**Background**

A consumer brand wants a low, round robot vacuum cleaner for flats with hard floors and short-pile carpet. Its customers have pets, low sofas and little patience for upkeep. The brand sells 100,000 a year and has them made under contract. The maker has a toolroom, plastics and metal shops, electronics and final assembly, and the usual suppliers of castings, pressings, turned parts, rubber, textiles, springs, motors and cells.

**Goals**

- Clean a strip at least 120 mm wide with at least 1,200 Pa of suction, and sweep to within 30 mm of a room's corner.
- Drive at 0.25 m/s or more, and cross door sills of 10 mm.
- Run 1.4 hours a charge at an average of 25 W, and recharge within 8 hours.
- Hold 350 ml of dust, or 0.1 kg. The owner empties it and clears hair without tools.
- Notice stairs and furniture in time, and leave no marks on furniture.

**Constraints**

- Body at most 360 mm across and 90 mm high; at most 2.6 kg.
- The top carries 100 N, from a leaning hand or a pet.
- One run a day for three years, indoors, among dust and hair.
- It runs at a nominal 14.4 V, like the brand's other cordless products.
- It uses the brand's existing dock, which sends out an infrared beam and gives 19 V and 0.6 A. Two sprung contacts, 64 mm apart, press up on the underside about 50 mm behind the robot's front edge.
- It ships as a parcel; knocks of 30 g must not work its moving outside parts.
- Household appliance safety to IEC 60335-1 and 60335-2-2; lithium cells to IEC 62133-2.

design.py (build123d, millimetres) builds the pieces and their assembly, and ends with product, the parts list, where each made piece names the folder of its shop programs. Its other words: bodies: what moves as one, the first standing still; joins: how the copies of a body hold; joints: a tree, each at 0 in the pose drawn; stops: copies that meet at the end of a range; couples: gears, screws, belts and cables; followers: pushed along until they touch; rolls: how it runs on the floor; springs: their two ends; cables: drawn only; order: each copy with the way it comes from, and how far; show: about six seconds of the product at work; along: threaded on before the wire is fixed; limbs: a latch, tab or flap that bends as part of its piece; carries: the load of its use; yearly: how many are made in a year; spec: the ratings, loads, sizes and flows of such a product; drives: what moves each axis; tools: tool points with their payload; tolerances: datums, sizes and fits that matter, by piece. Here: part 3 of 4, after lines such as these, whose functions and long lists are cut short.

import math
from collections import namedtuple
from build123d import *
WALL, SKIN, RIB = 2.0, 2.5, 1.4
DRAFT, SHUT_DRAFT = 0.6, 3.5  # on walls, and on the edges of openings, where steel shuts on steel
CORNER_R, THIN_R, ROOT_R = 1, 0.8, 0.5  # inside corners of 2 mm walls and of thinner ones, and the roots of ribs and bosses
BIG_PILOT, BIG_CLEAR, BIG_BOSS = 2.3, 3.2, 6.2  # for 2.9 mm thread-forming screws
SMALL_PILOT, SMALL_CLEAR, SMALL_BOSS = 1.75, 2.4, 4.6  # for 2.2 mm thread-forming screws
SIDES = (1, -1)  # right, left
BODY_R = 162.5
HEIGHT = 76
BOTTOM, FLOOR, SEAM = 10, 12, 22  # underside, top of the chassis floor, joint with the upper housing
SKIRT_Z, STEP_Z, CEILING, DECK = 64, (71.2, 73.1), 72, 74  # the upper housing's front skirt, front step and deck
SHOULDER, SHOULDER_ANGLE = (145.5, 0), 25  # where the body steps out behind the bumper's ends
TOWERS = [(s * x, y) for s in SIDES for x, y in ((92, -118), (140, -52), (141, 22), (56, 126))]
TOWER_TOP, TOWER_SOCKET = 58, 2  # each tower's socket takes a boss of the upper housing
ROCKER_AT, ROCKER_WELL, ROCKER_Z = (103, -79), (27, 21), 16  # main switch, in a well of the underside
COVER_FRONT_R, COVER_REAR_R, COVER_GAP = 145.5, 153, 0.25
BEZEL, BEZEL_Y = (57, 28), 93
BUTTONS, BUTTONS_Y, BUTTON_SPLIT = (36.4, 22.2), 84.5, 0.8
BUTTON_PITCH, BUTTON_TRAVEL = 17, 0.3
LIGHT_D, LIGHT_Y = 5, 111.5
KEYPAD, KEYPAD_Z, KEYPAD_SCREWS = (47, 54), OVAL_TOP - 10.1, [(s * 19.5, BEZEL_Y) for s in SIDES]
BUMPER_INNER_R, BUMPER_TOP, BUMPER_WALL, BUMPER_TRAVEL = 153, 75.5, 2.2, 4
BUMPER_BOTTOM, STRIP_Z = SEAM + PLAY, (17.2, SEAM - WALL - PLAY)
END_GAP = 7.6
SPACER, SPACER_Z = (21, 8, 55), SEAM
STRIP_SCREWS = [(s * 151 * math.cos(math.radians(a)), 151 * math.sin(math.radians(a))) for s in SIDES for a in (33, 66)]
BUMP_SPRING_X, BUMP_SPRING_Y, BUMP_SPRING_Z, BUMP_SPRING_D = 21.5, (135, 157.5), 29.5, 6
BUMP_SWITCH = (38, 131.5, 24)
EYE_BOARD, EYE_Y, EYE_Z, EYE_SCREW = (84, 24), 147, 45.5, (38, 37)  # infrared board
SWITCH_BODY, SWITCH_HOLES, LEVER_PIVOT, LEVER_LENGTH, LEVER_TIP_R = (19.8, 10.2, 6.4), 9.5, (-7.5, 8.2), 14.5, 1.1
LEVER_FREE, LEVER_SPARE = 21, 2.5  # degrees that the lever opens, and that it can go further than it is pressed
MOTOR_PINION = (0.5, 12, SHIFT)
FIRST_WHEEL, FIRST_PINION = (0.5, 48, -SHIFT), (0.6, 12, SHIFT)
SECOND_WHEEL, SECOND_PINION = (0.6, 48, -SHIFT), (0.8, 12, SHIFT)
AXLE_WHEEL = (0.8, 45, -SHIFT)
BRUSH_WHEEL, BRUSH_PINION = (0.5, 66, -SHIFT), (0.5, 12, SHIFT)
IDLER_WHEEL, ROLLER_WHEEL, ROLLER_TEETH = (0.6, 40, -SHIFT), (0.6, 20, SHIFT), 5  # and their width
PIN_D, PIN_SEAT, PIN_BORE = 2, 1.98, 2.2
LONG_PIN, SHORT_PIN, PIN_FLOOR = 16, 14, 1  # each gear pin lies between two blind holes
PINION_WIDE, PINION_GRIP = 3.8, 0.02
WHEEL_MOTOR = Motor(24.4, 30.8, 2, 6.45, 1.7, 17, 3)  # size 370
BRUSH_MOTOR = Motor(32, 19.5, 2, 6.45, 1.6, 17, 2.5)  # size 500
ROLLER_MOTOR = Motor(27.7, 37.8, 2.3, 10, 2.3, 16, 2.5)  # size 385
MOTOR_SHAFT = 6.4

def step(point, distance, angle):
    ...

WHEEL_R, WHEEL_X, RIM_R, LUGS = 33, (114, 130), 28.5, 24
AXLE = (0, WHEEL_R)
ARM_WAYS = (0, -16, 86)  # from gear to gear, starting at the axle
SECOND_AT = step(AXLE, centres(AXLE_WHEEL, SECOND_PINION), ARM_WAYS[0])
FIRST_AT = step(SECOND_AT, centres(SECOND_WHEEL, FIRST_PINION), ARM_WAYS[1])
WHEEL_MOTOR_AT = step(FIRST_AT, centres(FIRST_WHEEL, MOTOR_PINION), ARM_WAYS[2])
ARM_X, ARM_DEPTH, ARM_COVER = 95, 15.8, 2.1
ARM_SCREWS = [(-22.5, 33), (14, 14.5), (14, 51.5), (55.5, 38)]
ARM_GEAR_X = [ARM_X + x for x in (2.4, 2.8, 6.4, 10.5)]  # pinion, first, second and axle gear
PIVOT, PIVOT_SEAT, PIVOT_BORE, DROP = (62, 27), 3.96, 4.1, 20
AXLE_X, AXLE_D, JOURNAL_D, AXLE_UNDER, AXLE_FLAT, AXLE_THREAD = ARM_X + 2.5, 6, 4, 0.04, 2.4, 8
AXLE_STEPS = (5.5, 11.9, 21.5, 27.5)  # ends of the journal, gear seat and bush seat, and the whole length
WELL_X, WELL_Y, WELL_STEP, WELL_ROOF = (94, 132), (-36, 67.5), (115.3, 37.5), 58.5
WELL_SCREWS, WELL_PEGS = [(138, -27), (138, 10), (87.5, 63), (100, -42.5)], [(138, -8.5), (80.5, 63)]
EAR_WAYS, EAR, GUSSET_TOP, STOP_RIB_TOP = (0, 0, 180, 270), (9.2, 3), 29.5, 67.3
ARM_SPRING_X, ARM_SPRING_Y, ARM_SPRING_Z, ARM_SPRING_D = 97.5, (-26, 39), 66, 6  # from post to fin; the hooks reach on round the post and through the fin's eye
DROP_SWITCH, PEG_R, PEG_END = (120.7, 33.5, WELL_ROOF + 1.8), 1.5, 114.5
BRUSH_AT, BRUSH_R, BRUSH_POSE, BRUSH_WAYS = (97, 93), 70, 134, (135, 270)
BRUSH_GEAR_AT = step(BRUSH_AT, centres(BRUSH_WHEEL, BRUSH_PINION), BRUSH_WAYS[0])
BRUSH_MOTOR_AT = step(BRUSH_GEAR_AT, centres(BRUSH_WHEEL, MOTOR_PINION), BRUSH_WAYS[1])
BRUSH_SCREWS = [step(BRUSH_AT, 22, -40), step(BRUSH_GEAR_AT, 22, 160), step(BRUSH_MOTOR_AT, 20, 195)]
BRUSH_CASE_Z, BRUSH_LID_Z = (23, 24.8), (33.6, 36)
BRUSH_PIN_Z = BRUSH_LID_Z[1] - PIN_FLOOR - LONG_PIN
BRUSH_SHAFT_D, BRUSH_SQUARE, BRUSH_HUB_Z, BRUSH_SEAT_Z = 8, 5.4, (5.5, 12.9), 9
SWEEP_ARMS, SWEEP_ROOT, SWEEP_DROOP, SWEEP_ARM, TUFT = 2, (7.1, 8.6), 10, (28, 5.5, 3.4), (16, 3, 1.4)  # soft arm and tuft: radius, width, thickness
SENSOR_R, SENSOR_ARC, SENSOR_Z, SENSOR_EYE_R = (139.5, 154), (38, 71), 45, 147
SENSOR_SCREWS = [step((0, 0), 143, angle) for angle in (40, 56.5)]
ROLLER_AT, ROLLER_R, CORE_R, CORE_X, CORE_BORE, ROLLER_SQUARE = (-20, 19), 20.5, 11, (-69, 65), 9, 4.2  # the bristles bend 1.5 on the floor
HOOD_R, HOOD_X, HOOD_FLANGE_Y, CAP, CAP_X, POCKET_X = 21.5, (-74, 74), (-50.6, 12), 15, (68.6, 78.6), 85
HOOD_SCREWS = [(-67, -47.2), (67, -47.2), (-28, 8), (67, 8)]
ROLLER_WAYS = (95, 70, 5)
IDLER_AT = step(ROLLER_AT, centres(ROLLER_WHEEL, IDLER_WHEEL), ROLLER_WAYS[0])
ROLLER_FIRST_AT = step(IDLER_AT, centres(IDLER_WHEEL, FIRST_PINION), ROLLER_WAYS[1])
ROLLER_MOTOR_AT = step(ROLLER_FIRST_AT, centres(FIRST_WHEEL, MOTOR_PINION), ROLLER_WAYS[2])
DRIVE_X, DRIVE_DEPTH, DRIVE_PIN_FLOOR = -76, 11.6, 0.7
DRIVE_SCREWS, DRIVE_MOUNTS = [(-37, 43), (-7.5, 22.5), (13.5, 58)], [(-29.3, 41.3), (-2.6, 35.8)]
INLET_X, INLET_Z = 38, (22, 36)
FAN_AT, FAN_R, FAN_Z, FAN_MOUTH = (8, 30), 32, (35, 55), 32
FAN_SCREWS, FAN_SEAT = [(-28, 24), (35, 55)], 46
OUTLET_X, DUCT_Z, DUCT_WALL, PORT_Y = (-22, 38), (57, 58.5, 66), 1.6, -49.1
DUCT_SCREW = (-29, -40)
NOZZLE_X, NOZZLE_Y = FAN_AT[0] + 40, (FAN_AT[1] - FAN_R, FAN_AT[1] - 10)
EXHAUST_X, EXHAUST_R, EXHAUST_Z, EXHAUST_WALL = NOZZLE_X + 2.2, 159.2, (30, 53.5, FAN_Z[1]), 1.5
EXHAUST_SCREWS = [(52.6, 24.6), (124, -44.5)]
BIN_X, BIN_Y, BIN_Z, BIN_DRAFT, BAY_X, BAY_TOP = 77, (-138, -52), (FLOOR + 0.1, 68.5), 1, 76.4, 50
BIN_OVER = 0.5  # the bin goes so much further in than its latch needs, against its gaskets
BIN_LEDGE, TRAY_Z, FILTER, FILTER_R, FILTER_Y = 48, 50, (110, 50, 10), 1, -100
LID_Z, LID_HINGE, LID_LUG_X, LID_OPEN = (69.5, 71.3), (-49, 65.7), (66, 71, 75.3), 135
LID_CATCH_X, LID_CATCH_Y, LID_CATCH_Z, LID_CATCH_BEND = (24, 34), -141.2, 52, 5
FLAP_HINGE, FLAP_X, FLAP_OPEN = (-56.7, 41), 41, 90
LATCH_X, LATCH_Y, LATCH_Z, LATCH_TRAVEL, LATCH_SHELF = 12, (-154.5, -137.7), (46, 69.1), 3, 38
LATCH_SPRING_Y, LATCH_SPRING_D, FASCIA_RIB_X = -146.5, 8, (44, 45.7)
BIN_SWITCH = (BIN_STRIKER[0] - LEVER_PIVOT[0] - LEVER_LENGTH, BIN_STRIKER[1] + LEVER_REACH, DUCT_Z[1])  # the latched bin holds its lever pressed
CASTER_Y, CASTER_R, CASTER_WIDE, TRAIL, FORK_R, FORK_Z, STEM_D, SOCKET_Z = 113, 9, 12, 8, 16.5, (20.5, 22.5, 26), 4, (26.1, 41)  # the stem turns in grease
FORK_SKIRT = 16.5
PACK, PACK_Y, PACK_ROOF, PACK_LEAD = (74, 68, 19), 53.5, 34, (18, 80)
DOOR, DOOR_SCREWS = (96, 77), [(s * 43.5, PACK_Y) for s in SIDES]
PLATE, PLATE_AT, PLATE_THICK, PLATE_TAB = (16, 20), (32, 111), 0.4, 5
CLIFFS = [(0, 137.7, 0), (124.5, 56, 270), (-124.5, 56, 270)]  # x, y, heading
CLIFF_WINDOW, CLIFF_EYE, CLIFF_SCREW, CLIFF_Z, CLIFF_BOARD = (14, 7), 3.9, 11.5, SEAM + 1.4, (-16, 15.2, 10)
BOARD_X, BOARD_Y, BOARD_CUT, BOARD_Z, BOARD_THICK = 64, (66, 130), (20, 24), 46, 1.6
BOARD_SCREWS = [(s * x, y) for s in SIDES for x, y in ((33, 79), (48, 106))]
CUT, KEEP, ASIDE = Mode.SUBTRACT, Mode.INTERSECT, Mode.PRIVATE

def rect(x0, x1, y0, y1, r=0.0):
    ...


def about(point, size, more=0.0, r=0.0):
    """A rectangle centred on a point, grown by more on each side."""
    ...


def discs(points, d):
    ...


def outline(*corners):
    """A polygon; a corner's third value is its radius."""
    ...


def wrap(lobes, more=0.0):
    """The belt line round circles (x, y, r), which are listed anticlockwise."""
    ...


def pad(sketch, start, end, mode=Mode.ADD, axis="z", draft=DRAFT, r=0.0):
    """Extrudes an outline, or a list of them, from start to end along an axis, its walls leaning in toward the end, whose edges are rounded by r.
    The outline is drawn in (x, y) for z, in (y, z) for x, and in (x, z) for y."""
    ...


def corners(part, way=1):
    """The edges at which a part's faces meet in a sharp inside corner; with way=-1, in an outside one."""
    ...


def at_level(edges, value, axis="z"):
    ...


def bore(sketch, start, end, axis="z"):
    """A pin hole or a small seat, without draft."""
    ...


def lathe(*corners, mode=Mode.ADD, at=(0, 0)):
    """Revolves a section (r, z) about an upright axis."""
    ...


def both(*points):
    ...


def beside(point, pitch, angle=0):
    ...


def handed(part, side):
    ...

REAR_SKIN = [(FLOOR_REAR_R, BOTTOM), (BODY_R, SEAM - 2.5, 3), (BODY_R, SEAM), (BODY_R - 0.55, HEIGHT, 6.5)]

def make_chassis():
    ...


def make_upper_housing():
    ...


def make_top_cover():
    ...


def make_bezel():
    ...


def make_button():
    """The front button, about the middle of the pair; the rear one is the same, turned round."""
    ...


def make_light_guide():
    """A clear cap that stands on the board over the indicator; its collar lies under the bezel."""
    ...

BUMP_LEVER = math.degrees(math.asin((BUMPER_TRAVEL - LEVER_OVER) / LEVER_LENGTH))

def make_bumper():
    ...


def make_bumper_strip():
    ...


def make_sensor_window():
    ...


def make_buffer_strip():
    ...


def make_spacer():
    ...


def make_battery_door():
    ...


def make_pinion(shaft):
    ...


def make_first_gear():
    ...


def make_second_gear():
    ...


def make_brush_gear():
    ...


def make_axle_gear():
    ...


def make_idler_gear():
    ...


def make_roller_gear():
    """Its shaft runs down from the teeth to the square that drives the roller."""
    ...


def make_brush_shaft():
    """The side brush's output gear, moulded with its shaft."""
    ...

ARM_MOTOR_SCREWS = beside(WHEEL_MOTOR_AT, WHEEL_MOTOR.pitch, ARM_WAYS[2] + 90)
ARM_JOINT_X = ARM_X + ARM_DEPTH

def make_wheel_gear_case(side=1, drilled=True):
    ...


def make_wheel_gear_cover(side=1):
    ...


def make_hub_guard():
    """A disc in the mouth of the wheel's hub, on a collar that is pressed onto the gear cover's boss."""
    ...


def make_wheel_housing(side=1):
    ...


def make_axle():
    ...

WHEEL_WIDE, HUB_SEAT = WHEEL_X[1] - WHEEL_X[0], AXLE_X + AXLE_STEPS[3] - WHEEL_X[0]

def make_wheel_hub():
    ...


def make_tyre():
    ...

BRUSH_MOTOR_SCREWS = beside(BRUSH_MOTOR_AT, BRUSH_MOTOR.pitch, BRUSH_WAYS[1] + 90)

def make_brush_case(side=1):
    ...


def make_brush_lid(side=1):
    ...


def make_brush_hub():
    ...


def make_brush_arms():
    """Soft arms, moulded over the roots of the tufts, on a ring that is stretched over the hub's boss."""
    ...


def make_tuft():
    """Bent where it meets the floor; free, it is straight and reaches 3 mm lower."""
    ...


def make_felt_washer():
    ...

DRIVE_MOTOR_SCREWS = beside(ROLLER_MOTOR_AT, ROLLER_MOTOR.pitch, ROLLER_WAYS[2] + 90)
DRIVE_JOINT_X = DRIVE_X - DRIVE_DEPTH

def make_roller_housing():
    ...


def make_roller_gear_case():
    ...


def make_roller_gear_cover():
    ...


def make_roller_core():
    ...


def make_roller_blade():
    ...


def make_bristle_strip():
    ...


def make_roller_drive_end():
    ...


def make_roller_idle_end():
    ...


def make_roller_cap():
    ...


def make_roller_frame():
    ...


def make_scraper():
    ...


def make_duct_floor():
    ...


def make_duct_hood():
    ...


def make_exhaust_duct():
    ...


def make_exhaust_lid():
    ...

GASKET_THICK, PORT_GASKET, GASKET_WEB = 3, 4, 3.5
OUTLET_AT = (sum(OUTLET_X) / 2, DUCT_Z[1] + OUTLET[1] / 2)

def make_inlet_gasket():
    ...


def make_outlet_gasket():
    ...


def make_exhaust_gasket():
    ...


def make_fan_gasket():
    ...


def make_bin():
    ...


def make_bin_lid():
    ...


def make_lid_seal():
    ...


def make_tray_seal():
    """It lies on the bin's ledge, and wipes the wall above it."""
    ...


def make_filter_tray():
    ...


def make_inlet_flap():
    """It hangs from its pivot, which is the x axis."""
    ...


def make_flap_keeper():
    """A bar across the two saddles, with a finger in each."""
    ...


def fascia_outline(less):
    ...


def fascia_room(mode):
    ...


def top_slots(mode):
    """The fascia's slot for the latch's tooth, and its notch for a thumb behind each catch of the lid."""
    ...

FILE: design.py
def make_bin_fascia():
    front, y0 = BIN_Y[0] + 2, LATCH_Y[0]
    with BuildPart() as fascia:
        lathe((0, BOTTOM), *REAR_SKIN, (0, HEIGHT))
        pad(fascia_outline(0), front, -170, KEEP, "y")
        fascia_room(CUT)
        pad(rect(-90, 90, BIN_Y[0], 0), BIN_Z[1], BOTTOM, CUT, draft=BIN_DRAFT)
        bore(rect(-90, 90, BIN_Y[0], 0), BIN_Z[1], HEIGHT)
        pad(rect(-LATCH_X + 2.2, LATCH_X - 2.2, LATCH_Z[0] - LATCH_TRAVEL, LATCH_Z[0] + 14, 1), y0 - 2, -170, CUT, "y", -DRAFT)  # finger window
        top_slots(CUT)
    return fascia.part


def make_bin_latch():
    """Its front leans as the bin's wall does, and its back as the fascia's guides do."""
    (y0, y1), (z0, z1), catch_y = LATCH_Y, LATCH_Z, -COVER_REAR_R
    with BuildPart() as latch:
        pad(rect(-LATCH_X, LATCH_X, y0, y1, 1), z0, z1, draft=BIN_DRAFT, r=ROOT_R)
        pad(rect(-LATCH_X + 3.3, LATCH_X - 3.3, -BODY_R + 0.8, y0 + 1, 1.5), z0, z0 + 2.5)
        pad(outline((catch_y, z1 - 1), (catch_y + 7, z1 - 1), (catch_y + 7, LID_Z[1]), (catch_y + 1, DECK - 0.3), (catch_y, DECK - 0.3)), -6, 6, axis="x", draft=0)
        pad(rect(-LATCH_X + 1.8, LATCH_X - 1.8, y0 + 1.8, y1 - 1.8, 1.5), z0, z1 - 1.8, CUT, draft=BIN_DRAFT)
        pad(discs([(0, LATCH_SPRING_Y)], 4), z1 - 1.8, z1 - 11)
        fillet(at_level(corners(latch.part), z1), ROOT_R)
        fillet(corners(latch.part).filter_by_position(Axis.Z, z0, z1 - 1), THIN_R)
        pad(rect(-4.2, 4.2, catch_y + 1.8, catch_y + 3, 0.5), z1 - 2, LID_Z[1] - 0.4, CUT, r=0.3)
    return latch.part


# ---------------------------------------------------------------- caster, contacts, sensors

def make_caster_fork():
    z0, z1, z2 = FORK_Z
    with BuildPart() as fork:
        lathe((0, z0), (FORK_R - 1.9, z0), (FORK_R - 1.7, FORK_SKIRT), (FORK_R, FORK_SKIRT), (FORK_R - 0.15, z1, 1.5), (4.1, z1), (4, z2), (0, z2))
        for s in SIDES:
            cheek, x0, x1 = wrap([(-TRAIL, CASTER_R, 3.6), (3, z0, 2), (-TRAIL, z0, 3.8)]), s * (CASTER_WIDE / 2 + 0.5), s * (CASTER_WIDE / 2 + 3.9)
            add(pad(cheek, x0, x1, ASIDE, "x", 0) & pad(rect(x0, x1, -FORK_R, FORK_R), z0, 0, ASIDE))
        bore(discs([(-TRAIL, CASTER_R)], 2.93), -FORK_R, FORK_R, "x")
        bore(discs([(0, 0)], STEM_D - 0.07), z0, z2)
    return fork.part


def make_caster_roller():
    half = CASTER_WIDE / 2
    with BuildPart() as roller:
        cored = [(3.2, half), (3.3, 1), (6, 1), (6.1, half), (CASTER_R - 0.6, half, 1.2)]
        lathe((1.6, half), *cored, (CASTER_R, 0, 20), *[(c[0], -c[1], *c[2:]) for c in cored[::-1]], (1.6, -half))
    return roller.part


STEM_LENGTH, STEM_HEAD, STEM_GROOVE = SOCKET_Z[1] - FORK_Z[0] + 2.5, (7, 1.3), (3.2, SOCKET_Z[1] - FORK_Z[0] + 0.2, 0.65)


def make_caster_stem():
    r, (head, high), (groove, z, wide) = STEM_D / 2, STEM_HEAD, STEM_GROOVE
    with BuildPart() as stem:
        lathe((0, -high), (head / 2, -high, 0.3), (head / 2, 0), (r, 0), (r, z), (groove / 2, z), (groove / 2, z + wide), (r, z + wide), (r, STEM_LENGTH - 0.4), (r - 0.4, STEM_LENGTH), (0, STEM_LENGTH))
    return stem.part


PLATE_BEND, PLATE_FOLD = 0.4, 3.2

def make_charging_plate(folded=True):
    """It lies under the floor, on z = 0; two tabs rise through the floor and are folded over inside."""
    t, r, y = PLATE_THICK, PLATE_BEND, PLATE[1] / 2
    top = FLOOR - BOTTOM
    if folded:
        tab = [(y, top + t, r + t), (y - PLATE_FOLD, top + t), (y - PLATE_FOLD, top), (y - t, top, r)]
    else:
        end = top - r + math.pi / 2 * (r + t / 2) + PLATE_FOLD - t - r
        tab = [(y, end), (y - t, end)]
    half = [(y, -t, r + t), *tab, (y - t, 0, r)]
    with BuildPart() as plate:
        pad(outline(*half, *[(-c[0], *c[1:]) for c in half[::-1]]), -PLATE_TAB / 2, PLATE_TAB / 2, axis="x", draft=0)
        pad(about((0, 0), (PLATE[0], PLATE[1] - 2 * (r + t) - 1), r=1.5), -t, 0)
    return plate.part


def make_cliff_lens():
    """Two clear cups on one flange, which hang on either side of a blind of the chassis."""
    cups = lambda more, r: [about((s * CLIFF_EYE, 0), (CLIFF_WINDOW[0] - 2 * CLIFF_EYE, CLIFF_WINDOW[1]), more, r) for s in SIDES]
    with BuildPart() as lens:
        pad(rect(-9.5, CLIFF_SCREW + 3.6, -5, 5, 1.5), SEAM, CLIFF_Z)
        pad(cups(0, 1), SEAM, FLOOR + 2)
        pad(cups(-1.05, 0.4), CLIFF_Z, FLOOR + 3.2, CUT)
        bore(cups(-0.6, 0.4), CLIFF_Z - 0.4, CLIFF_Z)  # room for the solder pads
        bore(discs([(CLIFF_SCREW, 0)], BIG_CLEAR), SEAM, CLIFF_Z)
    return lens.part


# ---------------------------------------------------------------- boards, bare

def board(plan, holes, d):
    with BuildPart() as bare:
        pad(plan - discs(holes, d), 0, BOARD_THICK)
    return bare.part


def make_main_board():
    (y0, y1), (dx, dy) = BOARD_Y, BOARD_CUT
    half = [(BOARD_X, y0, 2), (BOARD_X, y1 - dy), (BOARD_X - dx, y1)]
    return board(outline(*half, *[(-c[0], *c[1:]) for c in half[::-1]]), BOARD_SCREWS, BIG_CLEAR)


def make_button_board():
    return board(about((0, BEZEL_Y), KEYPAD, r=2), KEYPAD_SCREWS, SMALL_CLEAR)


def make_infrared_board():
    return board(about((0, 0), EYE_BOARD, r=2), both((EYE_SCREW[0], EYE_SCREW[1] - EYE_Z)), SMALL_CLEAR)


def make_sensor_board(side=1):
    (r0, r1), (a0, a1) = SENSOR_R, SENSOR_ARC
    with BuildSketch() as plan:
        Circle(r1)
        Circle(r0, mode=CUT)
        add(outline((0, 0), step((0, 0), 2 * r1, a0), step((0, 0), 2 * r1, a1)), mode=KEEP)
        add(discs(TOWERS, 12), mode=CUT)
    return handed(board(plan.sketch, SENSOR_SCREWS, SMALL_CLEAR), side)


def make_cliff_board():
    x0, x1, wide = CLIFF_BOARD
    return board(rect(x0, x1, -wide / 2, wide / 2, 1), [(CLIFF_SCREW, 0)], BIG_CLEAR)


MOTOR_TABS, ENCODER_REACH = WHEEL_MOTOR.pitch, 18
MAGNET_GAP = 1.9  # from the encoder board to the magnet ring, which runs 0.8 over the Hall latch


def make_encoder_board():
    with BuildPart() as bare:
        pad(discs([(0, 0)], 23) + rect(-10, 10, 0, ENCODER_REACH, 1.5) - discs([(0, 0)], 4) - discs(beside((0, 0), MOTOR_TABS), 1.5), 0, BOARD_THICK)
    return bare.part


# ---------------------------------------------------------------- bought parts

def make_screw(d, length, head, high, pointed=True):
    tip = [(d / 2, 0.8 * d - length), (0.1 * d, -length)] if pointed else [(d / 2, 0.12 * d - length), (0.38 * d, -length)]
    with BuildPart() as screw:
        lathe((0, high), (0.32 * head, high), (head / 2, 0.5 * high), (head / 2, 0), (d / 2, 0), *tip, (0, -length))
        bore(about((0, 0), (0.5 * head, 0.12 * head)) + about((0, 0), (0.12 * head, 0.5 * head)), 0.45 * high, high)
    return screw.part


def make_door_screw():
    with BuildPart() as screw:
        lathe((0, 0), (2.75, 0), (2.75, -0.15), (1.45, -1.45), (1.45, -7.2), (0.3, -9.5), (0, -9.5))
        bore(about((0, 0), (2.8, 0.7)) + about((0, 0), (0.7, 2.8)), -1, 0)
    return screw.part


def make_pin(d, length):
    with BuildPart() as pin:
        Cylinder(d / 2, length, align=(Align.CENTER, Align.CENTER, Align.MIN))
        chamfer(pin.edges().filter_by(GeomType.CIRCLE), d / 10)
    return pin.part


def make_tube(bore_d, d, length):
    """Bushes, magnet rings and coil springs; a spring is drawn as the room that its coils and hooks take"""
    with BuildPart() as tube:
        pad(discs([(0, 0)], d) - discs([(0, 0)], bore_d), 0, length, draft=0)
    return tube.part


def make_clip():
    """An E-clip, DIN 6799; it opens toward +x."""
    with BuildPart() as clip:
        pad(discs([(0, 0)], 7) - discs([(0, 0)], STEM_GROOVE[0]) - rect(0, 4, -1.35, 1.35), 0, 0.6)
    return clip.part


def make_motor(size):
    """The can, with its face on z = 0 and two solder tabs at the back."""
    r, hole, length, pair = size.d / 2, size.shaft / 2 + 0.03, size.length, beside((0, 0), size.pitch)
    with BuildPart() as can:
        lathe((hole, size.boss_high), (size.boss / 2, size.boss_high), (size.boss / 2, 0), (r, 0, 0.8), (r, 2 - length), (r - 0.5, 2 - length), (r - 0.5, -length), (hole, -length))
        pad(discs(pair, 1.2), -length, -length - 3.5, draft=0)
        bore(discs(pair, size.thread), -4.5, 0)
    return can.part


def make_motor_shaft(size, tail=0.0):
    with BuildPart() as shaft:
        pad(discs([(0, 0)], size.shaft), MOTOR_SHAFT, -size.length - tail, draft=0)
    return shaft.part


def make_fan():
    """The scroll, with the stator's hub on its floor and the mouth on top; it blows toward +x."""
    z0, z1 = FAN_Z
    ears = [(x - FAN_AT[0], y - FAN_AT[1]) for x, y in FAN_SCREWS]
    nozzle = lambda less: rect(0, NOZZLE_X - FAN_AT[0], NOZZLE_Y[0] - FAN_AT[1] + less, NOZZLE_Y[1] - FAN_AT[1] - less)
    with BuildPart() as fan:
        pad(discs([(0, 0)], 2 * FAN_R) + nozzle(0), z0, z1, draft=0)
        pad(discs(ears, 7.4), FAN_SEAT, DUCT_Z[0], draft=0)
        for ear in ears:
            pad(wrap([(*ear, 3), (0, 0, 9)]), FAN_SEAT, z1 - 2, draft=0)
        bore(discs([(0, 0)], 2 * FAN_R - 3) + nozzle(1.5), z0 + 1.5, z1 - 1.5)
        pad(discs([(0, 0)], 20), z0, z0 + 9, draft=0)
        bore(discs([(0, 0)], FAN_MOUTH), z1 - 1.5, z1)
        bore(discs([(0, 0)], 3.06), z0 + 1.5, z0 + 9)
        bore(discs(ears, BIG_CLEAR), z0, DUCT_Z[0])
    return fan.part


def make_impeller():
    z0, z1 = FAN_Z[0] + 1.6, FAN_Z[1] - 2
    with BuildPart() as impeller:
        lathe((0, z0), (1.5, z0), (1.5, z0 + 7.5), (10.5, z0 + 7.5), (10.5, z0 + 0.6), (26, z0 + 0.6), (26, z0 + 1.8), (11.7, z0 + 1.8), (11.7, z0 + 9, 1), (0, z0 + 9))
        with BuildSketch(mode=ASIDE) as blades, PolarLocations(20, 11):
            Rectangle(12, 1, rotation=40)
        pad(blades.sketch, z0 + 1, z1, draft=0)
    return impeller.part


def make_battery():
    cell = PACK[0] / 4
    with BuildPart() as pack:
        pad(discs([((k - 1.5) * cell, PACK[2] / 2) for k in range(4)], PACK[2] - 0.4), -PACK[1] / 2, PACK[1] / 2, axis="y", draft=0)
        pad(rect(-1.5 * cell, 1.5 * cell, 2, PACK[2] - 2), -PACK[1] / 2, PACK[1] / 2, axis="y", draft=0)
    return pack.part


def make_microswitch():
    long, high, thick = SWITCH_BODY
    with BuildPart() as switch:
        pad(rect(-long / 2, long / 2, -2.9, high - 2.9, 0.6), 0, thick, draft=0)
        pad(about(LEVER_PIVOT, (3, 3)), 0, thick, draft=0)
        bore(about((LEVER_PIVOT[0], LEVER_PIVOT[1] + 0.7), (4, 3.2)), 1.1, thick - 1.1)
        bore(discs([LEVER_PIVOT], 1.1), 0, thick)
        for x in (-8, 0, 8):
            pad(rect(x - 0.25, x + 0.25, -6.4, -2.9), 1.7, thick - 1.7, draft=0)
        bore(discs(beside((0, 0), SWITCH_HOLES), SMALL_CLEAR), 0, thick)
    return switch.part


def make_switch_lever():
    """About its pivot."""
    thick = SWITCH_BODY[2]
    with BuildPart() as lever:
        pad(rect(0, LEVER_LENGTH, -0.2, 0.2) + discs([(0, 0)], 1.6), 1.2, thick - 1.2, draft=0)
        pad(discs([(LEVER_LENGTH, 0)], 2 * LEVER_TIP_R) & rect(0, 20, -0.2, 2), 1.2, thick - 1.2, draft=0)
        pad(discs([(0, 0)], 1), 0, thick, draft=0)
    return lever.part


def make_tact_switch():
    with BuildPart() as switch:
        pad(about((0, 0), (6, 6)), 0, 3.5, draft=0)
        bore(discs([(0, 0)], 3.6), 1.2, 3.5)
    return switch.part


def make_tact_plunger():
    with BuildPart() as plunger:
        pad(discs([(0, 0)], 3.5), 1.2 + BUTTON_TRAVEL, 7, draft=0)
    return plunger.part


def make_rocker_switch():
    """Its panel face is z = 0, and its body lies below."""
    with BuildPart() as switch:
        pad(about((0, 0), (21, 15), r=1), 0, 2)
        pad(about((0, 0), (19, 12.8)), 0, -11, draft=0)
        pad(outline((-8, 2), (8, 2), (8, 5), (0, 3), (-8, 2.6)), -5, 5, axis="y", draft=0)
        for s in SIDES:
            pad(outline((s * 9.4, -WALL - 0.05), (s * 10.1, -WALL - 0.05), (s * 9.4, -7)), -3, 3, axis="y", draft=0)
            pad(about((s * 3.5, 0), (0.8, 4.8)), -11, -17, draft=0)
    return switch.part


def make_filter():
    long, wide, high = FILTER
    with BuildPart() as cartridge:
        pad(about((0, 0), FILTER, r=FILTER_R) - about((0, 0), FILTER, -3), high, 0, draft=0, r=0.5)
        folds = [(-long / 2 + 2 + k * (long - 4) / 36, 1 + (high - 2.6) * (k % 2)) for k in range(37)]
        pad(outline(*folds, *[(x, z + 1.2) for x, z in folds[::-1]]), -wide / 2 + 2, wide / 2 - 2, axis="y", draft=0)
    return cartridge.part


def make_mesh():
    with BuildPart() as mesh:
        pad(about((0, 0), FILTER, -1), 0, 0.3)
    return mesh.part


# ---------------------------------------------------------------- places

def along_x(x, point, facing, turn=0.0):
    """On an axis across the robot through (y, z), with the piece's z toward +x or -x."""
    return Location(Plane((x, *point), x_dir=(0, 1, 0), z_dir=(facing, 0, 0))) * Rot(0, 0, facing * turn)


def along_y(x, y, z, facing=1):
    return Location(Plane((x, y, z), x_dir=(-facing, 0, 0), z_dir=(0, facing, 0)))


def upright(side, point, z, turn=0.0):
    return Pos(side * point[0], point[1], z) * Rot(0, 0, turn if side > 0 else 180 - turn)


def meshed(turn, gear, mate, way):
    """How far the mate is turned when it stands in that direction from the gear."""
    return way + 180 + 180 / mate[1] - (turn - way) * gear[1] / mate[1]


def at_z(points, z, flip=Rot()):
    return [Pos(x, y, z) * flip for x, y in points]


def mirrored(side, points):
    return [(side * x, y) for x, y in points]


def spacer_place(side):
    corner = step(step(SHOULDER, 0.6, -SHOULDER_ANGLE), END_GAP - 0.35 - (side < 0) * SPACER[1], 90 - SHOULDER_ANGLE)
    return upright(side, corner, SPACER_Z, -SHOULDER_ANGLE) * Rot(90, 0, 0)


FLIP = Rot(180, 0, 0)
HANDS = ((1, "right"), (-1, "left"))
SECOND_TURN = meshed(0, AXLE_WHEEL, SECOND_PINION, ARM_WAYS[0])
FIRST_TURN = meshed(SECOND_TURN, SECOND_WHEEL, FIRST_PINION, ARM_WAYS[1])
WHEEL_PINION_TURN = meshed(FIRST_TURN, FIRST_WHEEL, MOTOR_PINION, ARM_WAYS[2])
BRUSH_GEAR_TURN = meshed(BRUSH_POSE, BRUSH_WHEEL, BRUSH_PINION, BRUSH_WAYS[0])
BRUSH_PINION_TURN = meshed(BRUSH_GEAR_TURN, BRUSH_WHEEL, MOTOR_PINION, BRUSH_WAYS[1])
ROLLER_POSE = 45
IDLER_TURN = meshed(ROLLER_POSE, ROLLER_WHEEL, IDLER_WHEEL, ROLLER_WAYS[0])
ROLLER_FIRST_TURN = meshed(IDLER_TURN, IDLER_WHEEL, FIRST_PINION, ROLLER_WAYS[1])
ROLLER_PINION_TURN = meshed(ROLLER_FIRST_TURN, FIRST_WHEEL, MOTOR_PINION, ROLLER_WAYS[2])
ENCODER_X = ARM_X - WHEEL_MOTOR.length
ENCODER_PLACES = [along_x(s * ENCODER_X, WHEEL_MOTOR_AT, -s, ARM_WAYS[2] + s * 90) for s in SIDES]
BUTTON_PLACES = [Pos(0, BUTTONS_Y) * Rot(0, 0, turn) for turn in (0, 180)]
KEY_PLACES = [place * Pos(0, BUTTON_PITCH / 2, KEYPAD_Z + BOARD_THICK) for place in BUTTON_PLACES]
CLIFF_PLACES = [Pos(x, y) * Rot(0, 0, heading) for x, y, heading in CLIFFS]
LATCH_SPRING_Z = (LATCH_SHELF, LATCH_Z[1] - 1.8)

# The five microswitches: name, place, the lever's angle, what presses it
ON_TOP = Pos(0, 0, SWITCH_BODY[2])
SWITCHES = [
    ("right bump", Pos(*BUMP_SWITCH), BUMP_LEVER, "Bumper-1"),
    ("left bump", Pos(-BUMP_SWITCH[0], *BUMP_SWITCH[1:]) * ON_TOP * Rot(0, 180, 0), BUMP_LEVER, "Bumper-1"),
    ("right drop", Pos(*DROP_SWITCH) * ON_TOP * Rot(0, 180, 0), LEVER_FREE, "Right gear case-1"),
    ("left drop", Pos(-DROP_SWITCH[0], *DROP_SWITCH[1:]), LEVER_FREE, "Left gear case-1"),
    ("bin", Pos(*BIN_SWITCH) * ON_TOP * FLIP, 0, "Bin-1"),
]


def switch_screws(side, at):
    return at_z(mirrored(side, beside(at, SWITCH_HOLES)), at[2] + SWITCH_BODY[2])


# Screws and pins by kind, then by what they hold
FASTENERS = {
    "Screw 2.9x9.5": {
        "housing": at_z(TOWERS, TOWER_TOP - WALL, FLIP),
        "wheel modules": at_z(both(*WELL_SCREWS), SEAM + EAR[1]),
        "roller module": at_z(HOOD_SCREWS, ROLLER_AT[1] + WALL),
        "duct": at_z([DUCT_SCREW], DUCT_Z[1]),
        "exhaust": at_z(EXHAUST_SCREWS, EXHAUST_Z[2]),
        "main board": at_z(BOARD_SCREWS, BOARD_Z + BOARD_THICK),
        "cliff sensors": [place * Pos(CLIFF_SCREW, 0, CLIFF_Z + BOARD_THICK) for place in CLIFF_PLACES],
    },
    "Screw 2.9x19": {
        "brush drives": at_z(both(*BRUSH_SCREWS), BRUSH_LID_Z[1]),
        "fan": at_z(FAN_SCREWS, DUCT_Z[1]),
    },
    "Screw 2.2x6.5": {
        **{f"{hand} gear cover": [along_x(s * (ARM_JOINT_X + ARM_COVER), p, s) for p in ARM_SCREWS] for s, hand in HANDS},
        **{f"{hand} brush": [upright(s, BRUSH_AT, BRUSH_SEAT_Z - 1.3) * FLIP] for s, hand in HANDS},
        "roller gear case": [along_x(DRIVE_X - WALL, p, -1) for p in DRIVE_MOUNTS],
        "roller gear cover": [along_x(DRIVE_JOINT_X - WALL, p, -1) for p in DRIVE_SCREWS],
        "button board": at_z(KEYPAD_SCREWS, KEYPAD_Z, FLIP),
        "sensor boards": at_z(both(*SENSOR_SCREWS), SENSOR_Z + BOARD_THICK),
        "infrared board": [along_y(x, EYE_Y - BOARD_THICK, z, -1) for x, z in both(EYE_SCREW)],
    },
    "Screw 2.2x13": {
        "bump switches": switch_screws(1, BUMP_SWITCH) + switch_screws(-1, BUMP_SWITCH),
        **{f"{hand} drop switch": switch_screws(s, DROP_SWITCH) for s, hand in HANDS},
        "bin switch": switch_screws(1, BIN_SWITCH),
        "strip": at_z(STRIP_SCREWS, STRIP_Z[0], FLIP),
    },
    "Wheel motor screw, nylon patch": {f"{hand} wheel motor": [along_x(s * (ARM_X + WALL), p, s) for p in ARM_MOTOR_SCREWS] for s, hand in HANDS},
    "Motor screw, nylon patch": {
        **{f"{hand} brush motor": at_z(mirrored(s, BRUSH_MOTOR_SCREWS), BRUSH_LID_Z[0], FLIP) for s, hand in HANDS},
        "roller motor": [along_x(DRIVE_X - WALL, p, -1) for p in DRIVE_MOTOR_SCREWS],
    },
    "Pin 2x16": {
        **{f"{hand} gear pins": [along_x(s * (ARM_X + PIN_FLOOR), p, s) for p in (FIRST_AT, SECOND_AT)] for s, hand in HANDS},
        **{f"{hand} brush pin": [upright(s, BRUSH_GEAR_AT, BRUSH_PIN_Z)] for s, hand in HANDS},
    },
    "Pin 2x14": {"roller gear pins": [along_x(DRIVE_X - DRIVE_PIN_FLOOR, p, -1) for p in (ROLLER_FIRST_AT, IDLER_AT)]},
    "Lid pin": {"lid pins": [along_x(s * LID_LUG_X[2], LID_HINGE, -s) for s in SIDES]},
}


def places(kind):
    return [place for group in FASTENERS[kind].values() for place in group]


def fasteners(*uses):
    """The names of the copies that serve these uses."""
    names = {kind: [use for use, group in groups.items() for _ in group] for kind, groups in FASTENERS.items()}
    return [f"{kind}-{k}" for kind in names for k, use in enumerate(names[kind], 1) if use in uses]


if __name__ == "__main__":
    pinion, first_gear, second_gear, axle_gear, brush_gear = make_pinion(WHEEL_MOTOR.shaft), make_first_gear(), make_second_gear(), make_axle_gear(), make_brush_gear()
    axle, hub, hub_guard, tyre, encoder_board = make_axle(), make_wheel_hub(), make_hub_guard(), make_tyre(), make_encoder_board()
    brush_shaft, brush_hub, brush_arms, tuft, felt = make_brush_shaft(), make_brush_hub(), make_brush_arms(), make_tuft(), make_felt_washer()
    blade, bristles, button, spacer = make_roller_blade(), make_bristle_strip(), make_button(), make_spacer()
    plate, lens, cliff_board = make_charging_plate(), make_cliff_lens(), make_cliff_board()
    wheel_motor, wheel_rotor = make_motor(WHEEL_MOTOR), make_motor_shaft(WHEEL_MOTOR, 7)
    brush_motor, brush_rotor = make_motor(BRUSH_MOTOR), make_motor_shaft(BRUSH_MOTOR)
    microswitch, lever, tact_switch, plunger = make_microswitch(), make_switch_lever(), make_tact_switch(), make_tact_plunger()
    big_bush, small_bush, magnet = make_tube(AXLE_D, 10, 6), make_tube(JOURNAL_D, 8, 4), make_tube(WHEEL_MOTOR.shaft - 0.04, 11, 2.5)
    arm_spring = make_tube(ARM_SPRING_D - 1.4, ARM_SPRING_D, ARM_SPRING_Y[1] - ARM_SPRING_Y[0])
    bumper_spring = make_tube(BUMP_SPRING_D - 0.9, BUMP_SPRING_D, BUMP_SPRING_Y[1] - BUMP_SPRING_Y[0])
    big_screw, long_big_screw = make_screw(2.9, 9.5, 5.5, 2.4), make_screw(2.9, 19, 5.5, 2.4)
    small_screw, long_small_screw = make_screw(2.2, 6.5, 4.2, 1.8), make_screw(2.2, 13, 4.2, 1.8)
    motor_screw, wheel_motor_screw = make_screw(2.5, 5, 5, 2.1, False), make_screw(3, 5, 5.6, 2.4, False)
    wheel_screw, door_screw = make_screw(3, 8, 5.6, 2.4, False), make_door_screw()
    long_pin, short_pin, lid_pin, pivot_pin = make_pin(PIN_D, LONG_PIN), make_pin(PIN_D, SHORT_PIN), make_pin(PIN_D, 12), make_pin(4, 26)

    assembly = Compound(children=[
        Pos() * make_chassis(),  # Chassis-1
        Pos() * make_upper_housing(),  # Upper housing-1
        Pos() * make_top_cover(),  # Top cover-1
        Pos() * make_bezel(),  # Bezel-1
        *[place * button for place in BUTTON_PLACES],  # Button
        Pos(0, LIGHT_Y) * make_light_guide(),  # Light guide-1
        Pos(0, 0, KEYPAD_Z) * make_button_board(),  # Button board-1
        *[place * tact_switch for place in KEY_PLACES],  # Tact switch
        *[place * plunger for place in KEY_PLACES],  # Tact switch plunger
        Pos() * make_bumper(),  # Bumper-1
        Pos() * make_bumper_strip(),  # Bumper strip-1
        Pos() * make_sensor_window(),  # Sensor window-1
        Pos() * make_buffer_strip(),  # Buffer strip-1
        along_y(0, EYE_Y - BOARD_THICK, EYE_Z) * make_infrared_board(),  # Infrared board-1
        *[along_y(s * BUMP_SPRING_X, BUMP_SPRING_Y[0], BUMP_SPRING_Z) * bumper_spring for s in SIDES],  # Bumper spring
        *[spacer_place(s) * spacer for s in SIDES],  # Shipping spacer
        Pos() * make_wheel_housing(1),  # Right wheel housing-1
        Pos() * make_wheel_housing(-1),  # Left wheel housing-1
        Pos() * make_wheel_gear_case(1),  # Right gear case-1
        Pos() * make_wheel_gear_case(-1),  # Left gear case-1
        Pos() * make_wheel_gear_cover(1),  # Right gear cover-1
        Pos() * make_wheel_gear_cover(-1),  # Left gear cover-1
        *[along_x(s * (WELL_X[0] - 2.3), PIVOT, s) * pivot_pin for s in SIDES],  # Pivot pin
        *[along_y(s * ARM_SPRING_X, ARM_SPRING_Y[0], ARM_SPRING_Z) * arm_spring for s in SIDES],  # Suspension spring
        *[along_x(s * ARM_X, WHEEL_MOTOR_AT, s, ARM_WAYS[2] + 90) * wheel_motor for s in SIDES],  # Wheel motor
        *[along_x(s * ARM_X, WHEEL_MOTOR_AT, s) * wheel_rotor for s in SIDES],  # Wheel motor shaft
        *[place * encoder_board for place in ENCODER_PLACES],  # Encoder board
        *[along_x(s * (ENCODER_X - BOARD_THICK - MAGNET_GAP), WHEEL_MOTOR_AT, -s) * magnet for s in SIDES],  # Encoder magnet
        *[along_x(s * (ARM_GEAR_X[0] + 0.2), WHEEL_MOTOR_AT, s, WHEEL_PINION_TURN) * pinion for s in SIDES],  # Pinion
        *[along_x(s * ARM_GEAR_X[1], FIRST_AT, s, FIRST_TURN) * first_gear for s in SIDES],  # First gear
        *[along_x(s * ARM_GEAR_X[2], SECOND_AT, s, SECOND_TURN) * second_gear for s in SIDES],  # Second gear
        *[along_x(s * ARM_GEAR_X[3], AXLE, s) * axle_gear for s in SIDES],  # Axle gear
        *[along_x(s * AXLE_X, AXLE, s) * axle for s in SIDES],  # Axle
        *[along_x(s * (AXLE_X + AXLE_STEPS[0] - 4.2), AXLE, s) * small_bush for s in SIDES],  # Small bush
        *[along_x(s * ARM_JOINT_X, AXLE, s) * big_bush for s in SIDES],  # Bush
        *[along_x(s * (ARM_JOINT_X + ARM_COVER), AXLE, s) * hub_guard for s in SIDES],  # Hub guard
        *[along_x(s * WHEEL_X[0], AXLE, s) * hub for s in SIDES],  # Wheel hub
        *[along_x(s * WHEEL_X[0], AXLE, s) * tyre for s in SIDES],  # Tyre
        *[along_x(s * (WHEEL_X[0] + HUB_SEAT + WALL), AXLE, s) * wheel_screw for s in SIDES],  # Wheel screw, nylon patch
        Pos() * make_brush_case(1),  # Right brush case-1
        Pos() * make_brush_case(-1),  # Left brush case-1
        Pos() * make_brush_lid(1),  # Right brush lid-1
        Pos() * make_brush_lid(-1),  # Left brush lid-1
        *[upright(s, BRUSH_MOTOR_AT, BRUSH_LID_Z[1]) * FLIP * brush_motor for s in SIDES],  # Brush motor
        *[upright(s, BRUSH_MOTOR_AT, BRUSH_LID_Z[1]) * FLIP * brush_rotor for s in SIDES],  # Brush motor shaft
        *[upright(s, BRUSH_MOTOR_AT, BRUSH_LID_Z[1] - MOTOR_SHAFT, BRUSH_PINION_TURN) * pinion for s in SIDES],  # Pinion
        *[upright(s, BRUSH_GEAR_AT, BRUSH_LID_Z[0] - 1, BRUSH_GEAR_TURN) * FLIP * brush_gear for s in SIDES],  # Brush gear
        *[upright(s, BRUSH_AT, 0, BRUSH_POSE) * brush_shaft for s in SIDES],  # Brush output gear
        *[upright(s, BRUSH_AT, BRUSH_HUB_Z[1]) * felt for s in SIDES],  # Felt washer
        *[upright(s, BRUSH_AT, 0, BRUSH_POSE) * brush_hub for s in SIDES],  # Side brush hub
        *[upright(s, BRUSH_AT, 0, BRUSH_POSE) * brush_arms for s in SIDES],  # Side brush arms
        *[upright(s, BRUSH_AT, 0, BRUSH_POSE + k * 360 / SWEEP_ARMS) * tuft for s in SIDES for k in range(SWEEP_ARMS)],  # Bristle tuft
        Pos(0, 0, SENSOR_Z) * make_sensor_board(1),  # Right sensor board-1
        Pos(0, 0, SENSOR_Z) * make_sensor_board(-1),  # Left sensor board-1
        Pos() * make_roller_housing(),  # Roller housing-1
        Pos() * make_roller_gear_case(),  # Roller gear case-1
        Pos() * make_roller_gear_cover(),  # Roller gear cover-1
        along_x(DRIVE_X, ROLLER_MOTOR_AT, -1, ROLLER_WAYS[2] + 90) * make_motor(ROLLER_MOTOR),  # Roller motor-1
        along_x(DRIVE_X, ROLLER_MOTOR_AT, -1) * make_motor_shaft(ROLLER_MOTOR),  # Roller motor shaft-1
        along_x(DRIVE_X - MOTOR_SHAFT + PINION_WIDE, ROLLER_MOTOR_AT, -1, ROLLER_PINION_TURN) * make_pinion(ROLLER_MOTOR.shaft),  # Roller pinion-1
        along_x(DRIVE_X - 2.7, ROLLER_FIRST_AT, -1, ROLLER_FIRST_TURN) * first_gear,  # First gear-3
        along_x(DRIVE_X - 6.3, IDLER_AT, -1, IDLER_TURN) * make_idler_gear(),  # Idler gear-1
        along_x(DRIVE_X - 6.3, ROLLER_AT, -1, ROLLER_POSE) * make_roller_gear(),  # Roller gear-1
        along_x(DRIVE_X, ROLLER_AT, -1) * big_bush,  # Bush-3
        along_x(CAP_X[0], ROLLER_AT, 1) * big_bush,  # Bush-4
        along_x(CORE_X[0], ROLLER_AT, 1, ROLLER_POSE) * make_roller_core(),  # Roller core-1
        *[along_x(CORE_X[0], ROLLER_AT, 1, ROLLER_POSE + turn) * blade for turn in (0, 180)],  # Roller blade
        *[along_x(CORE_X[0], ROLLER_AT, 1, ROLLER_POSE + turn) * bristles for turn in (90, 270)],  # Bristle strip
        along_x(CORE_X[0], ROLLER_AT, -1, ROLLER_POSE) * make_roller_drive_end(),  # Roller drive end-1
        along_x(CORE_X[1], ROLLER_AT, 1, ROLLER_POSE) * make_roller_idle_end(),  # Roller idle end-1
        along_x(CAP_X[0], ROLLER_AT, 1) * make_roller_cap(),  # Roller bearing cap-1
        Pos() * make_roller_frame(),  # Roller frame-1
        Pos() * make_scraper(),  # Scraper-1
        Pos(*FAN_AT) * make_fan(),  # Fan-1
        Pos(*FAN_AT) * make_impeller(),  # Fan impeller-1
        Pos(*FAN_AT, DUCT_Z[0] - GASKET_THICK) * make_fan_gasket(),  # Fan gasket-1
        Pos() * make_duct_floor(),  # Duct floor-1
        Pos() * make_duct_hood(),  # Duct hood-1
        Pos() * make_exhaust_duct(),  # Exhaust duct-1
        Pos() * make_exhaust_lid(),  # Exhaust lid-1
        along_x(EXHAUST_X, (sum(NOZZLE_Y) / 2, sum(FAN_Z) / 2), -1) * make_exhaust_gasket(),  # Exhaust gasket-1
        Pos() * make_bin(),  # Bin-1
        Pos() * make_bin_fascia(),  # Bin fascia-1
        Pos() * make_bin_latch(),  # Bin latch-1
        Pos(0, LATCH_SPRING_Y, LATCH_SPRING_Z[0]) * make_tube(LATCH_SPRING_D - 1.2, LATCH_SPRING_D, LATCH_SPRING_Z[1] - LATCH_SPRING_Z[0]),  # Latch spring-1
        Pos() * make_bin_lid(),  # Bin lid-1
        Pos(0, 0, LID_Z[0] - 1.5) * make_lid_seal(),  # Lid seal-1
        Pos() * make_filter_tray(),  # Filter tray-1
        Pos(0, 0, TRAY_Z - GASKET_THICK) * make_tray_seal(),  # Tray seal-1
        Pos(0, FILTER_Y, TRAY_Z + 1.6) * make_mesh(),  # Mesh screen-1
        Pos(0, FILTER_Y, TRAY_Z + 1.9) * make_filter(),  # Pleated filter-1
        Pos(0, *FLAP_HINGE) * make_inlet_flap(),  # Inlet flap-1
        Pos(0, *FLAP_HINGE) * make_flap_keeper(),  # Flap keeper-1
        along_y(0, BIN_Y[1], sum(INLET_Z) / 2) * make_inlet_gasket(),  # Inlet gasket-1

        along_y(OUTLET_AT[0], BIN_Y[1], OUTLET_AT[1]) * make_outlet_gasket(),  # Outlet gasket-1
        Pos(0, CASTER_Y) * make_caster_fork(),  # Caster fork-1
        along_x(0, (CASTER_Y - TRAIL, CASTER_R), 1) * make_caster_roller(),  # Caster roller-1
        along_x(-10, (CASTER_Y - TRAIL, CASTER_R), 1) * make_pin(3, 20),  # Caster axle-1
        Pos(0, CASTER_Y, FORK_Z[0]) * make_caster_stem(),  # Caster stem-1
        Pos(0, CASTER_Y, FORK_Z[0] + STEM_GROOVE[1]) * make_clip(),  # Caster clip-1
        Pos(0, PACK_Y, FLOOR + 0.5) * make_battery(),  # Battery-1
        Pos() * make_battery_door(),  # Battery door-1
        *[place * door_screw for place in at_z(DOOR_SCREWS, BOTTOM + 0.05, FLIP)],  # Door screw
        *[place * plate for place in at_z(both(PLATE_AT), BOTTOM)],  # Charging plate
        Pos(*ROCKER_AT, ROCKER_Z) * FLIP * make_rocker_switch(),  # Main switch-1
        Pos(0, 0, BOARD_Z) * make_main_board(),  # Main board-1
        *[place * lens for place in CLIFF_PLACES],  # Cliff lens
        *[place * Pos(0, 0, CLIFF_Z + BOARD_THICK) * FLIP * cliff_board for place in CLIFF_PLACES],  # Cliff sensor board
        *[place * microswitch for _, place, _, _ in SWITCHES],  # Microswitch
        *[place * Pos(*LEVER_PIVOT) * Rot(0, 0, angle) * lever for _, place, angle, _ in SWITCHES],  # Microswitch lever
        *[place * big_screw for place in places("Screw 2.9x9.5")],  # Screw 2.9x9.5
        *[place * long_big_screw for place in places("Screw 2.9x19")],  # Screw 2.9x19
        *[place * small_screw for place in places("Screw 2.2x6.5")],  # Screw 2.2x6.5
        *[place * long_small_screw for place in places("Screw 2.2x13")],  # Screw 2.2x13
        *[place * wheel_motor_screw for place in places("Wheel motor screw, nylon patch")],  # Wheel motor screw, nylon patch
        *[place * motor_screw for place in places("Motor screw, nylon patch")],  # Motor screw, nylon patch
        *[place * long_pin for place in places("Pin 2x16")],  # Pin 2x16
        *[place * short_pin for place in places("Pin 2x14")],  # Pin 2x14
        *[place * lid_pin for place in places("Lid pin")],  # Lid pin
    ])


# ---------------------------------------------------------------- the product

X, Y, Z, UP, DOWN = [1, 0, 0], [0, 1, 0], [0, 0, 1], [0, 0, 1], [0, 0, -1]
RIGHT, LEFT, FRONT, REAR = [1, 0, 0], [-1, 0, 0], [0, 1, 0], [0, -1, 0]
GLOSS, MATT, INNER, WHITE = "#0e0f0d plastic", "#262825 plastic", "#1c1d1e plastic", "white plastic"


def made(material, finish, *names, **more):
    return {name: {"folder": name.lower().replace(" ", "_"), "material": material, "finish": finish, **more} for name in names}


def motor(name, size, unit, grams):
    holes = [{"male": False, "d": size.thread, "pitch": {2.5: 0.45, 3: 0.5}[size.thread], "from": [x, y, 0], "to": [x, y, -4.5]} for x, y in beside((0, 0), size.pitch)]
    return {name: {"bought": unit, "finish": "zinc steel", "grams": grams, "threads": holes}, f"{name} shaft": {"bought": unit, "finish": "steel", "material": "steel C45"}}


def put(way, travel, *copies):
    return {"put": list(copies), "from": way, "travel": travel}


def group(name, first, *steps):
    return {"group": name, "steps": [{"put": [first]}, *steps]}


def hinge(name, on, at, axis, **more):
    return {"name": name, "type": "hinge", "on": on, "moves": name, "at": list(at), "axis": axis, **more}


def slide(name, on, at, axis, span, **more):
    return {"name": name, "type": "slide", "on": on, "moves": name, "at": list(at), "axis": axis, "range": span, **more}


def geared(follows, drive, gear, mate, *between):
    return {"follows": follows, "drive": drive, "ratio": -gear[1] / mate[1], "between": list(between)}


FAN_UNIT, SWITCH_UNIT, TACT_UNIT = "blower with brushless DC motor, 64 x 20, 14.4 V 16 W, 15000 rpm, with speed signal", "microswitch with simulated roller lever SS-01GL13, 30 V 0.1 A", "tact switch 6 x 6 x 7, 1.6 N"
pieces = {
    **made("ABS", GLOSS, "Upper housing", "Bumper", "Bumper strip", "Bin fascia"),
    **made("ABS", MATT, "Top cover", "Button"),
    **made("ABS", "#bdb9ac paint", "Bezel"),
    **made("ABS", INNER, "Chassis", "Battery door", "Right wheel housing", "Left wheel housing", "Right gear case", "Left gear case", "Right gear cover", "Left gear cover",
           "Hub guard", "Side brush hub", "Roller housing", "Roller core", "Roller bearing cap"),
    **made("ABS", "#4a505c plastic", "Duct floor", "Duct hood", "Exhaust duct", "Exhaust lid", "Roller frame", "Filter tray"),
    **made("ABS", "clear", "Bin", "Bin lid", "Inlet flap", "Flap keeper"),  # the clear grade, MABS
    **made("PC", "clear", "Light guide", "Cliff lens"),
    **made("PC", "#120a0c plastic", "Sensor window"),
    **made("acetal (POM)", WHITE, "First gear", "Axle gear", "Brush output gear", "Roller gear"),
    **made("acetal (POM)", "dark grey plastic", "Bin latch", "Roller drive end", "Roller idle end", "Wheel hub"),
    **made("PA6", "#e6e0cc plastic", "Second gear", "Brush gear", "Idler gear", "Caster roller"),
    **made("PA6", INNER, "Caster fork", "Right brush case", "Left brush case", "Right brush lid", "Left brush lid", "Roller gear case", "Roller gear cover"),
    **made("TPE", "#55585a rubber", "Tyre", "Roller blade", "Side brush arms"),
    **made("rubber EPDM", "black rubber", "Buffer strip", "Scraper"),
    **made("foam", "#e4dacb foam", "Shipping spacer"),
    **made("foam", "dark grey foam", "Inlet gasket", "Outlet gasket", "Fan gasket", "Exhaust gasket", "Lid seal", "Tray seal"),
    **made("felt", "grey felt", "Felt washer"),
    **made("brass C360", "brass", "Pinion", "Roller pinion"),
    **made("stainless steel 303", "stainless steel", "Axle", threads=[{"male": False, "d": 3, "pitch": 0.5, "from": [0, 0, AXLE_STEPS[3]], "to": [0, 0, AXLE_STEPS[3] - AXLE_THREAD]}]),
    **made("cold-heading steel C10C", "zinc steel", "Caster stem"),
    **made("steel DC01", "nickel", "Charging plate", set=True),
    **made("stainless steel 304", "stainless steel", "Suspension spring", "Bumper spring", "Latch spring"),
    **made("FR4", "green", "Main board", "Button board", "Infrared board", "Right sensor board", "Left sensor board", "Cliff sensor board", "Encoder board"),
    **motor("Wheel motor", WHEEL_MOTOR, "brushed DC motor RF-370, 14.4 V 3.5 W, 6000 rpm, with suppression capacitor", 50),
    **motor("Brush motor", BRUSH_MOTOR, "brushed DC motor RF-500, 14.4 V 1.5 W, 5000 rpm, with suppression capacitor", 45),
    **motor("Roller motor", ROLLER_MOTOR, "brushed DC motor RS-385, 14.4 V 8 W, 8000 rpm, with suppression capacitor", 72),
    "Fan": {"bought": FAN_UNIT, "finish": "black plastic", "grams": 65},
    "Fan impeller": {"bought": FAN_UNIT, "finish": "grey plastic", "grams": 20},
    "Battery": {"bought": "Li-ion battery pack, four 18650 cells, 14.4 V 3.5 Ah, with protection board and thermistor", "finish": "blue plastic", "grams": 205},
    "Microswitch": {"bought": SWITCH_UNIT, "finish": "black plastic", "grams": 1.6},
    "Microswitch lever": {"bought": SWITCH_UNIT, "finish": "stainless steel", "grams": 0.3},
    "Tact switch": {"bought": TACT_UNIT, "finish": "black plastic", "grams": 0.25},
    "Tact switch plunger": {"bought": TACT_UNIT, "finish": "black plastic", "grams": 0.05},
    "Main switch": {"bought": "snap-in rocker switch KCD1, 19 x 13 opening, 6 A", "finish": "black plastic", "material": "PA6", "grams": 4},
    "Encoder magnet": {"bought": "encoder magnet ring 2 x 11 x 2.5, 12 poles", "finish": "dark grey plastic", "grams": 0.9},
    "Bush": {"bought": "oil-filled sintered bronze bush 6 x 10 x 6", "finish": "bronze", "material": "sintered bronze", "grams": 2},
    "Small bush": {"bought": "oil-filled sintered bronze bush 4 x 8 x 4", "finish": "bronze", "material": "sintered bronze", "grams": 1},
    "Bristle tuft": {"bought": "nylon bristle tuft, 55 long", "finish": "black plastic", "material": "PA6", "grams": 0.4, "flexible": True},
    "Bristle strip": {"bought": "nylon strip brush on a T foot, 14 high", "finish": "#3d6fb4 plastic", "material": "PA6", "grams": 3},
    "Pleated filter": {"bought": "pleated air filter cartridge E11 with a foam gasket on its frame, 110 x 50 x 10", "finish": "white paper", "grams": 10},
    "Mesh screen": {"bought": "nylon filter mesh, 80 mesh", "finish": "light grey fabric", "grams": 0.6},
    **{f"Screw {size}": {"bought": f"TAPPING {size}"} for size in ("2.9x9.5", "2.9x19", "2.2x6.5", "2.2x13")},
    "Door screw": {"bought": "countersunk thread-forming screw 2.9 x 9.5", "finish": "zinc steel", "grams": 0.45, "threads": [{"male": True, "d": 2.9, "pitch": -1.1, "from": [0, 0, -1.5], "to": [0, 0, -9.5]}]},
    # Standard screws with a locking patch on the thread, which is not drawn
    "Motor screw, nylon patch": {"bought": "ISO7045 M2.5x5"},
    "Wheel motor screw, nylon patch": {"bought": "ISO7045 M3x5"},
    "Wheel screw, nylon patch": {"bought": "ISO7045 M3x8"},
    "Pin 2x16": {"bought": "ISO2338 2x16"},
    "Pin 2x14": {"bought": "ISO2338 2x14"},
    # The knurls of these three pins are drawn plain
    "Lid pin": {"bought": "knurled hinge pin 2 x 12", "finish": "stainless steel", "grams": 0.3},
    "Pivot pin": {"bought": "pin 4 x 26, knurled at one end", "finish": "zinc steel", "material": "steel C45", "grams": 2.5},
    "Caster axle": {"bought": "pin 3 x 20, knurled at one end", "finish": "zinc steel", "material": "steel C45", "grams": 1.1},
    "Caster clip": {"bought": "DIN6799 3.2"},
}

bodies = {
    "frame": ["Chassis-1"],
    "bumper": ["Bumper-1", "Bumper strip-1", "Sensor window-1", "Buffer strip-1", "Infrared board-1", "Bumper spring-1", "Bumper spring-2", *fasteners("strip", "infrared board")],
    "roller": ["Roller core-1", "Roller blade-1", "Roller blade-2", "Bristle strip-1", "Bristle strip-2", "Roller drive end-1", "Roller idle end-1", "Roller gear-1"],
    "roller idler": ["Idler gear-1"],
    "roller first gear": ["First gear-3"],
    "roller rotor": ["Roller motor shaft-1", "Roller pinion-1"],
    "fan": ["Fan impeller-1"],
    "caster swivel": ["Caster fork-1", "Caster stem-1", "Caster clip-1", "Caster axle-1"],
    "caster wheel": ["Caster roller-1"],
    "bin": ["Bin-1", "Bin fascia-1", "Flap keeper-1", "Inlet gasket-1", "Outlet gasket-1", "Latch spring-1"],
    "filter tray": ["Filter tray-1", "Tray seal-1", "Mesh screen-1", "Pleated filter-1"],
    "bin latch": ["Bin latch-1"],
    "bin lid": ["Bin lid-1", "Lid seal-1", *fasteners("lid pins")],
    "inlet flap": ["Inlet flap-1"],
}
BIN_OUT, TRAY_OUT, SPACER_OUT = 150, 35, 60
TAKEN_OUT = {"bin latch": LATCH_TRAVEL, "bin": BIN_OUT, "lid catch": LID_CATCH_BEND}
WHEEL_SPEED, BRUSH_SPEED, ROLLER_SPEED, FAN_SPEED = 510, 990, 7200, 90000  # degrees a second; the controller holds the wheels to theirs
joints = [
    # Its slots also let the bumper rock 1.2 degrees about either end, so that the struck side's switch trips first
    slide("bumper", "frame", (0, 151, SEAM), REAR, [0, BUMPER_TRAVEL], after={"right spacer": SPACER_OUT, "left spacer": SPACER_OUT}),
    hinge("roller", "frame", (0, *ROLLER_AT), X),
    hinge("roller idler", "frame", (DRIVE_X - 8, *IDLER_AT), X),
    hinge("roller first gear", "frame", (DRIVE_X - 6, *ROLLER_FIRST_AT), X),
    hinge("roller rotor", "frame", (DRIVE_X, *ROLLER_MOTOR_AT), X),
    hinge("fan", "frame", (*FAN_AT, FAN_Z[0] + 5), Z),
    hinge("caster swivel", "frame", (0, CASTER_Y, SOCKET_Z[0] + 4), Z),
    hinge("caster wheel", "caster swivel", (0, CASTER_Y - TRAIL, CASTER_R), X),
    slide("bin", "frame", (0, FILTER_Y, FLOOR), REAR, [-BIN_OVER, BIN_OUT], comes_out=True, after={"bin latch": LATCH_TRAVEL}, holds_by=["Bin latch-1", "Upper housing-1"]),
    slide("bin latch", "bin", (0, LATCH_SPRING_Y, 58), DOWN, [0, LATCH_TRAVEL]),
    hinge("bin lid", "bin", (0, *LID_HINGE), LEFT, range=[0, LID_OPEN], after=TAKEN_OUT, holds_by=["Bin lid-1", "Bin fascia-1"]),
    # The tray lies on its seal and the shut lid holds it down; a hand lifts it out to empty the bin
    slide("filter tray", "bin", (0, FILTER_Y, TRAY_Z), UP, [0, TRAY_OUT], comes_out=True, after={**TAKEN_OUT, "bin lid": LID_OPEN}, holds_by="hand"),
    hinge("inlet flap", "bin", (0, *FLAP_HINGE), LEFT, range=[0, FLAP_OPEN], holds_by="load"),
]
limbs = [{"name": "lid catch", "of": "Bin lid-1", "box": [[-LID_CATCH_X[1] - 1, LID_CATCH_Y - 1, LID_CATCH_Z - 3], [LID_CATCH_X[1] + 1, LID_CATCH_Y + 2, LID_Z[0] - 0.2]],
          "at": [0, LID_CATCH_Y + 0.85, LID_Z[0] - 0.2], "axis": X, "range": [0, LID_CATCH_BEND]}]
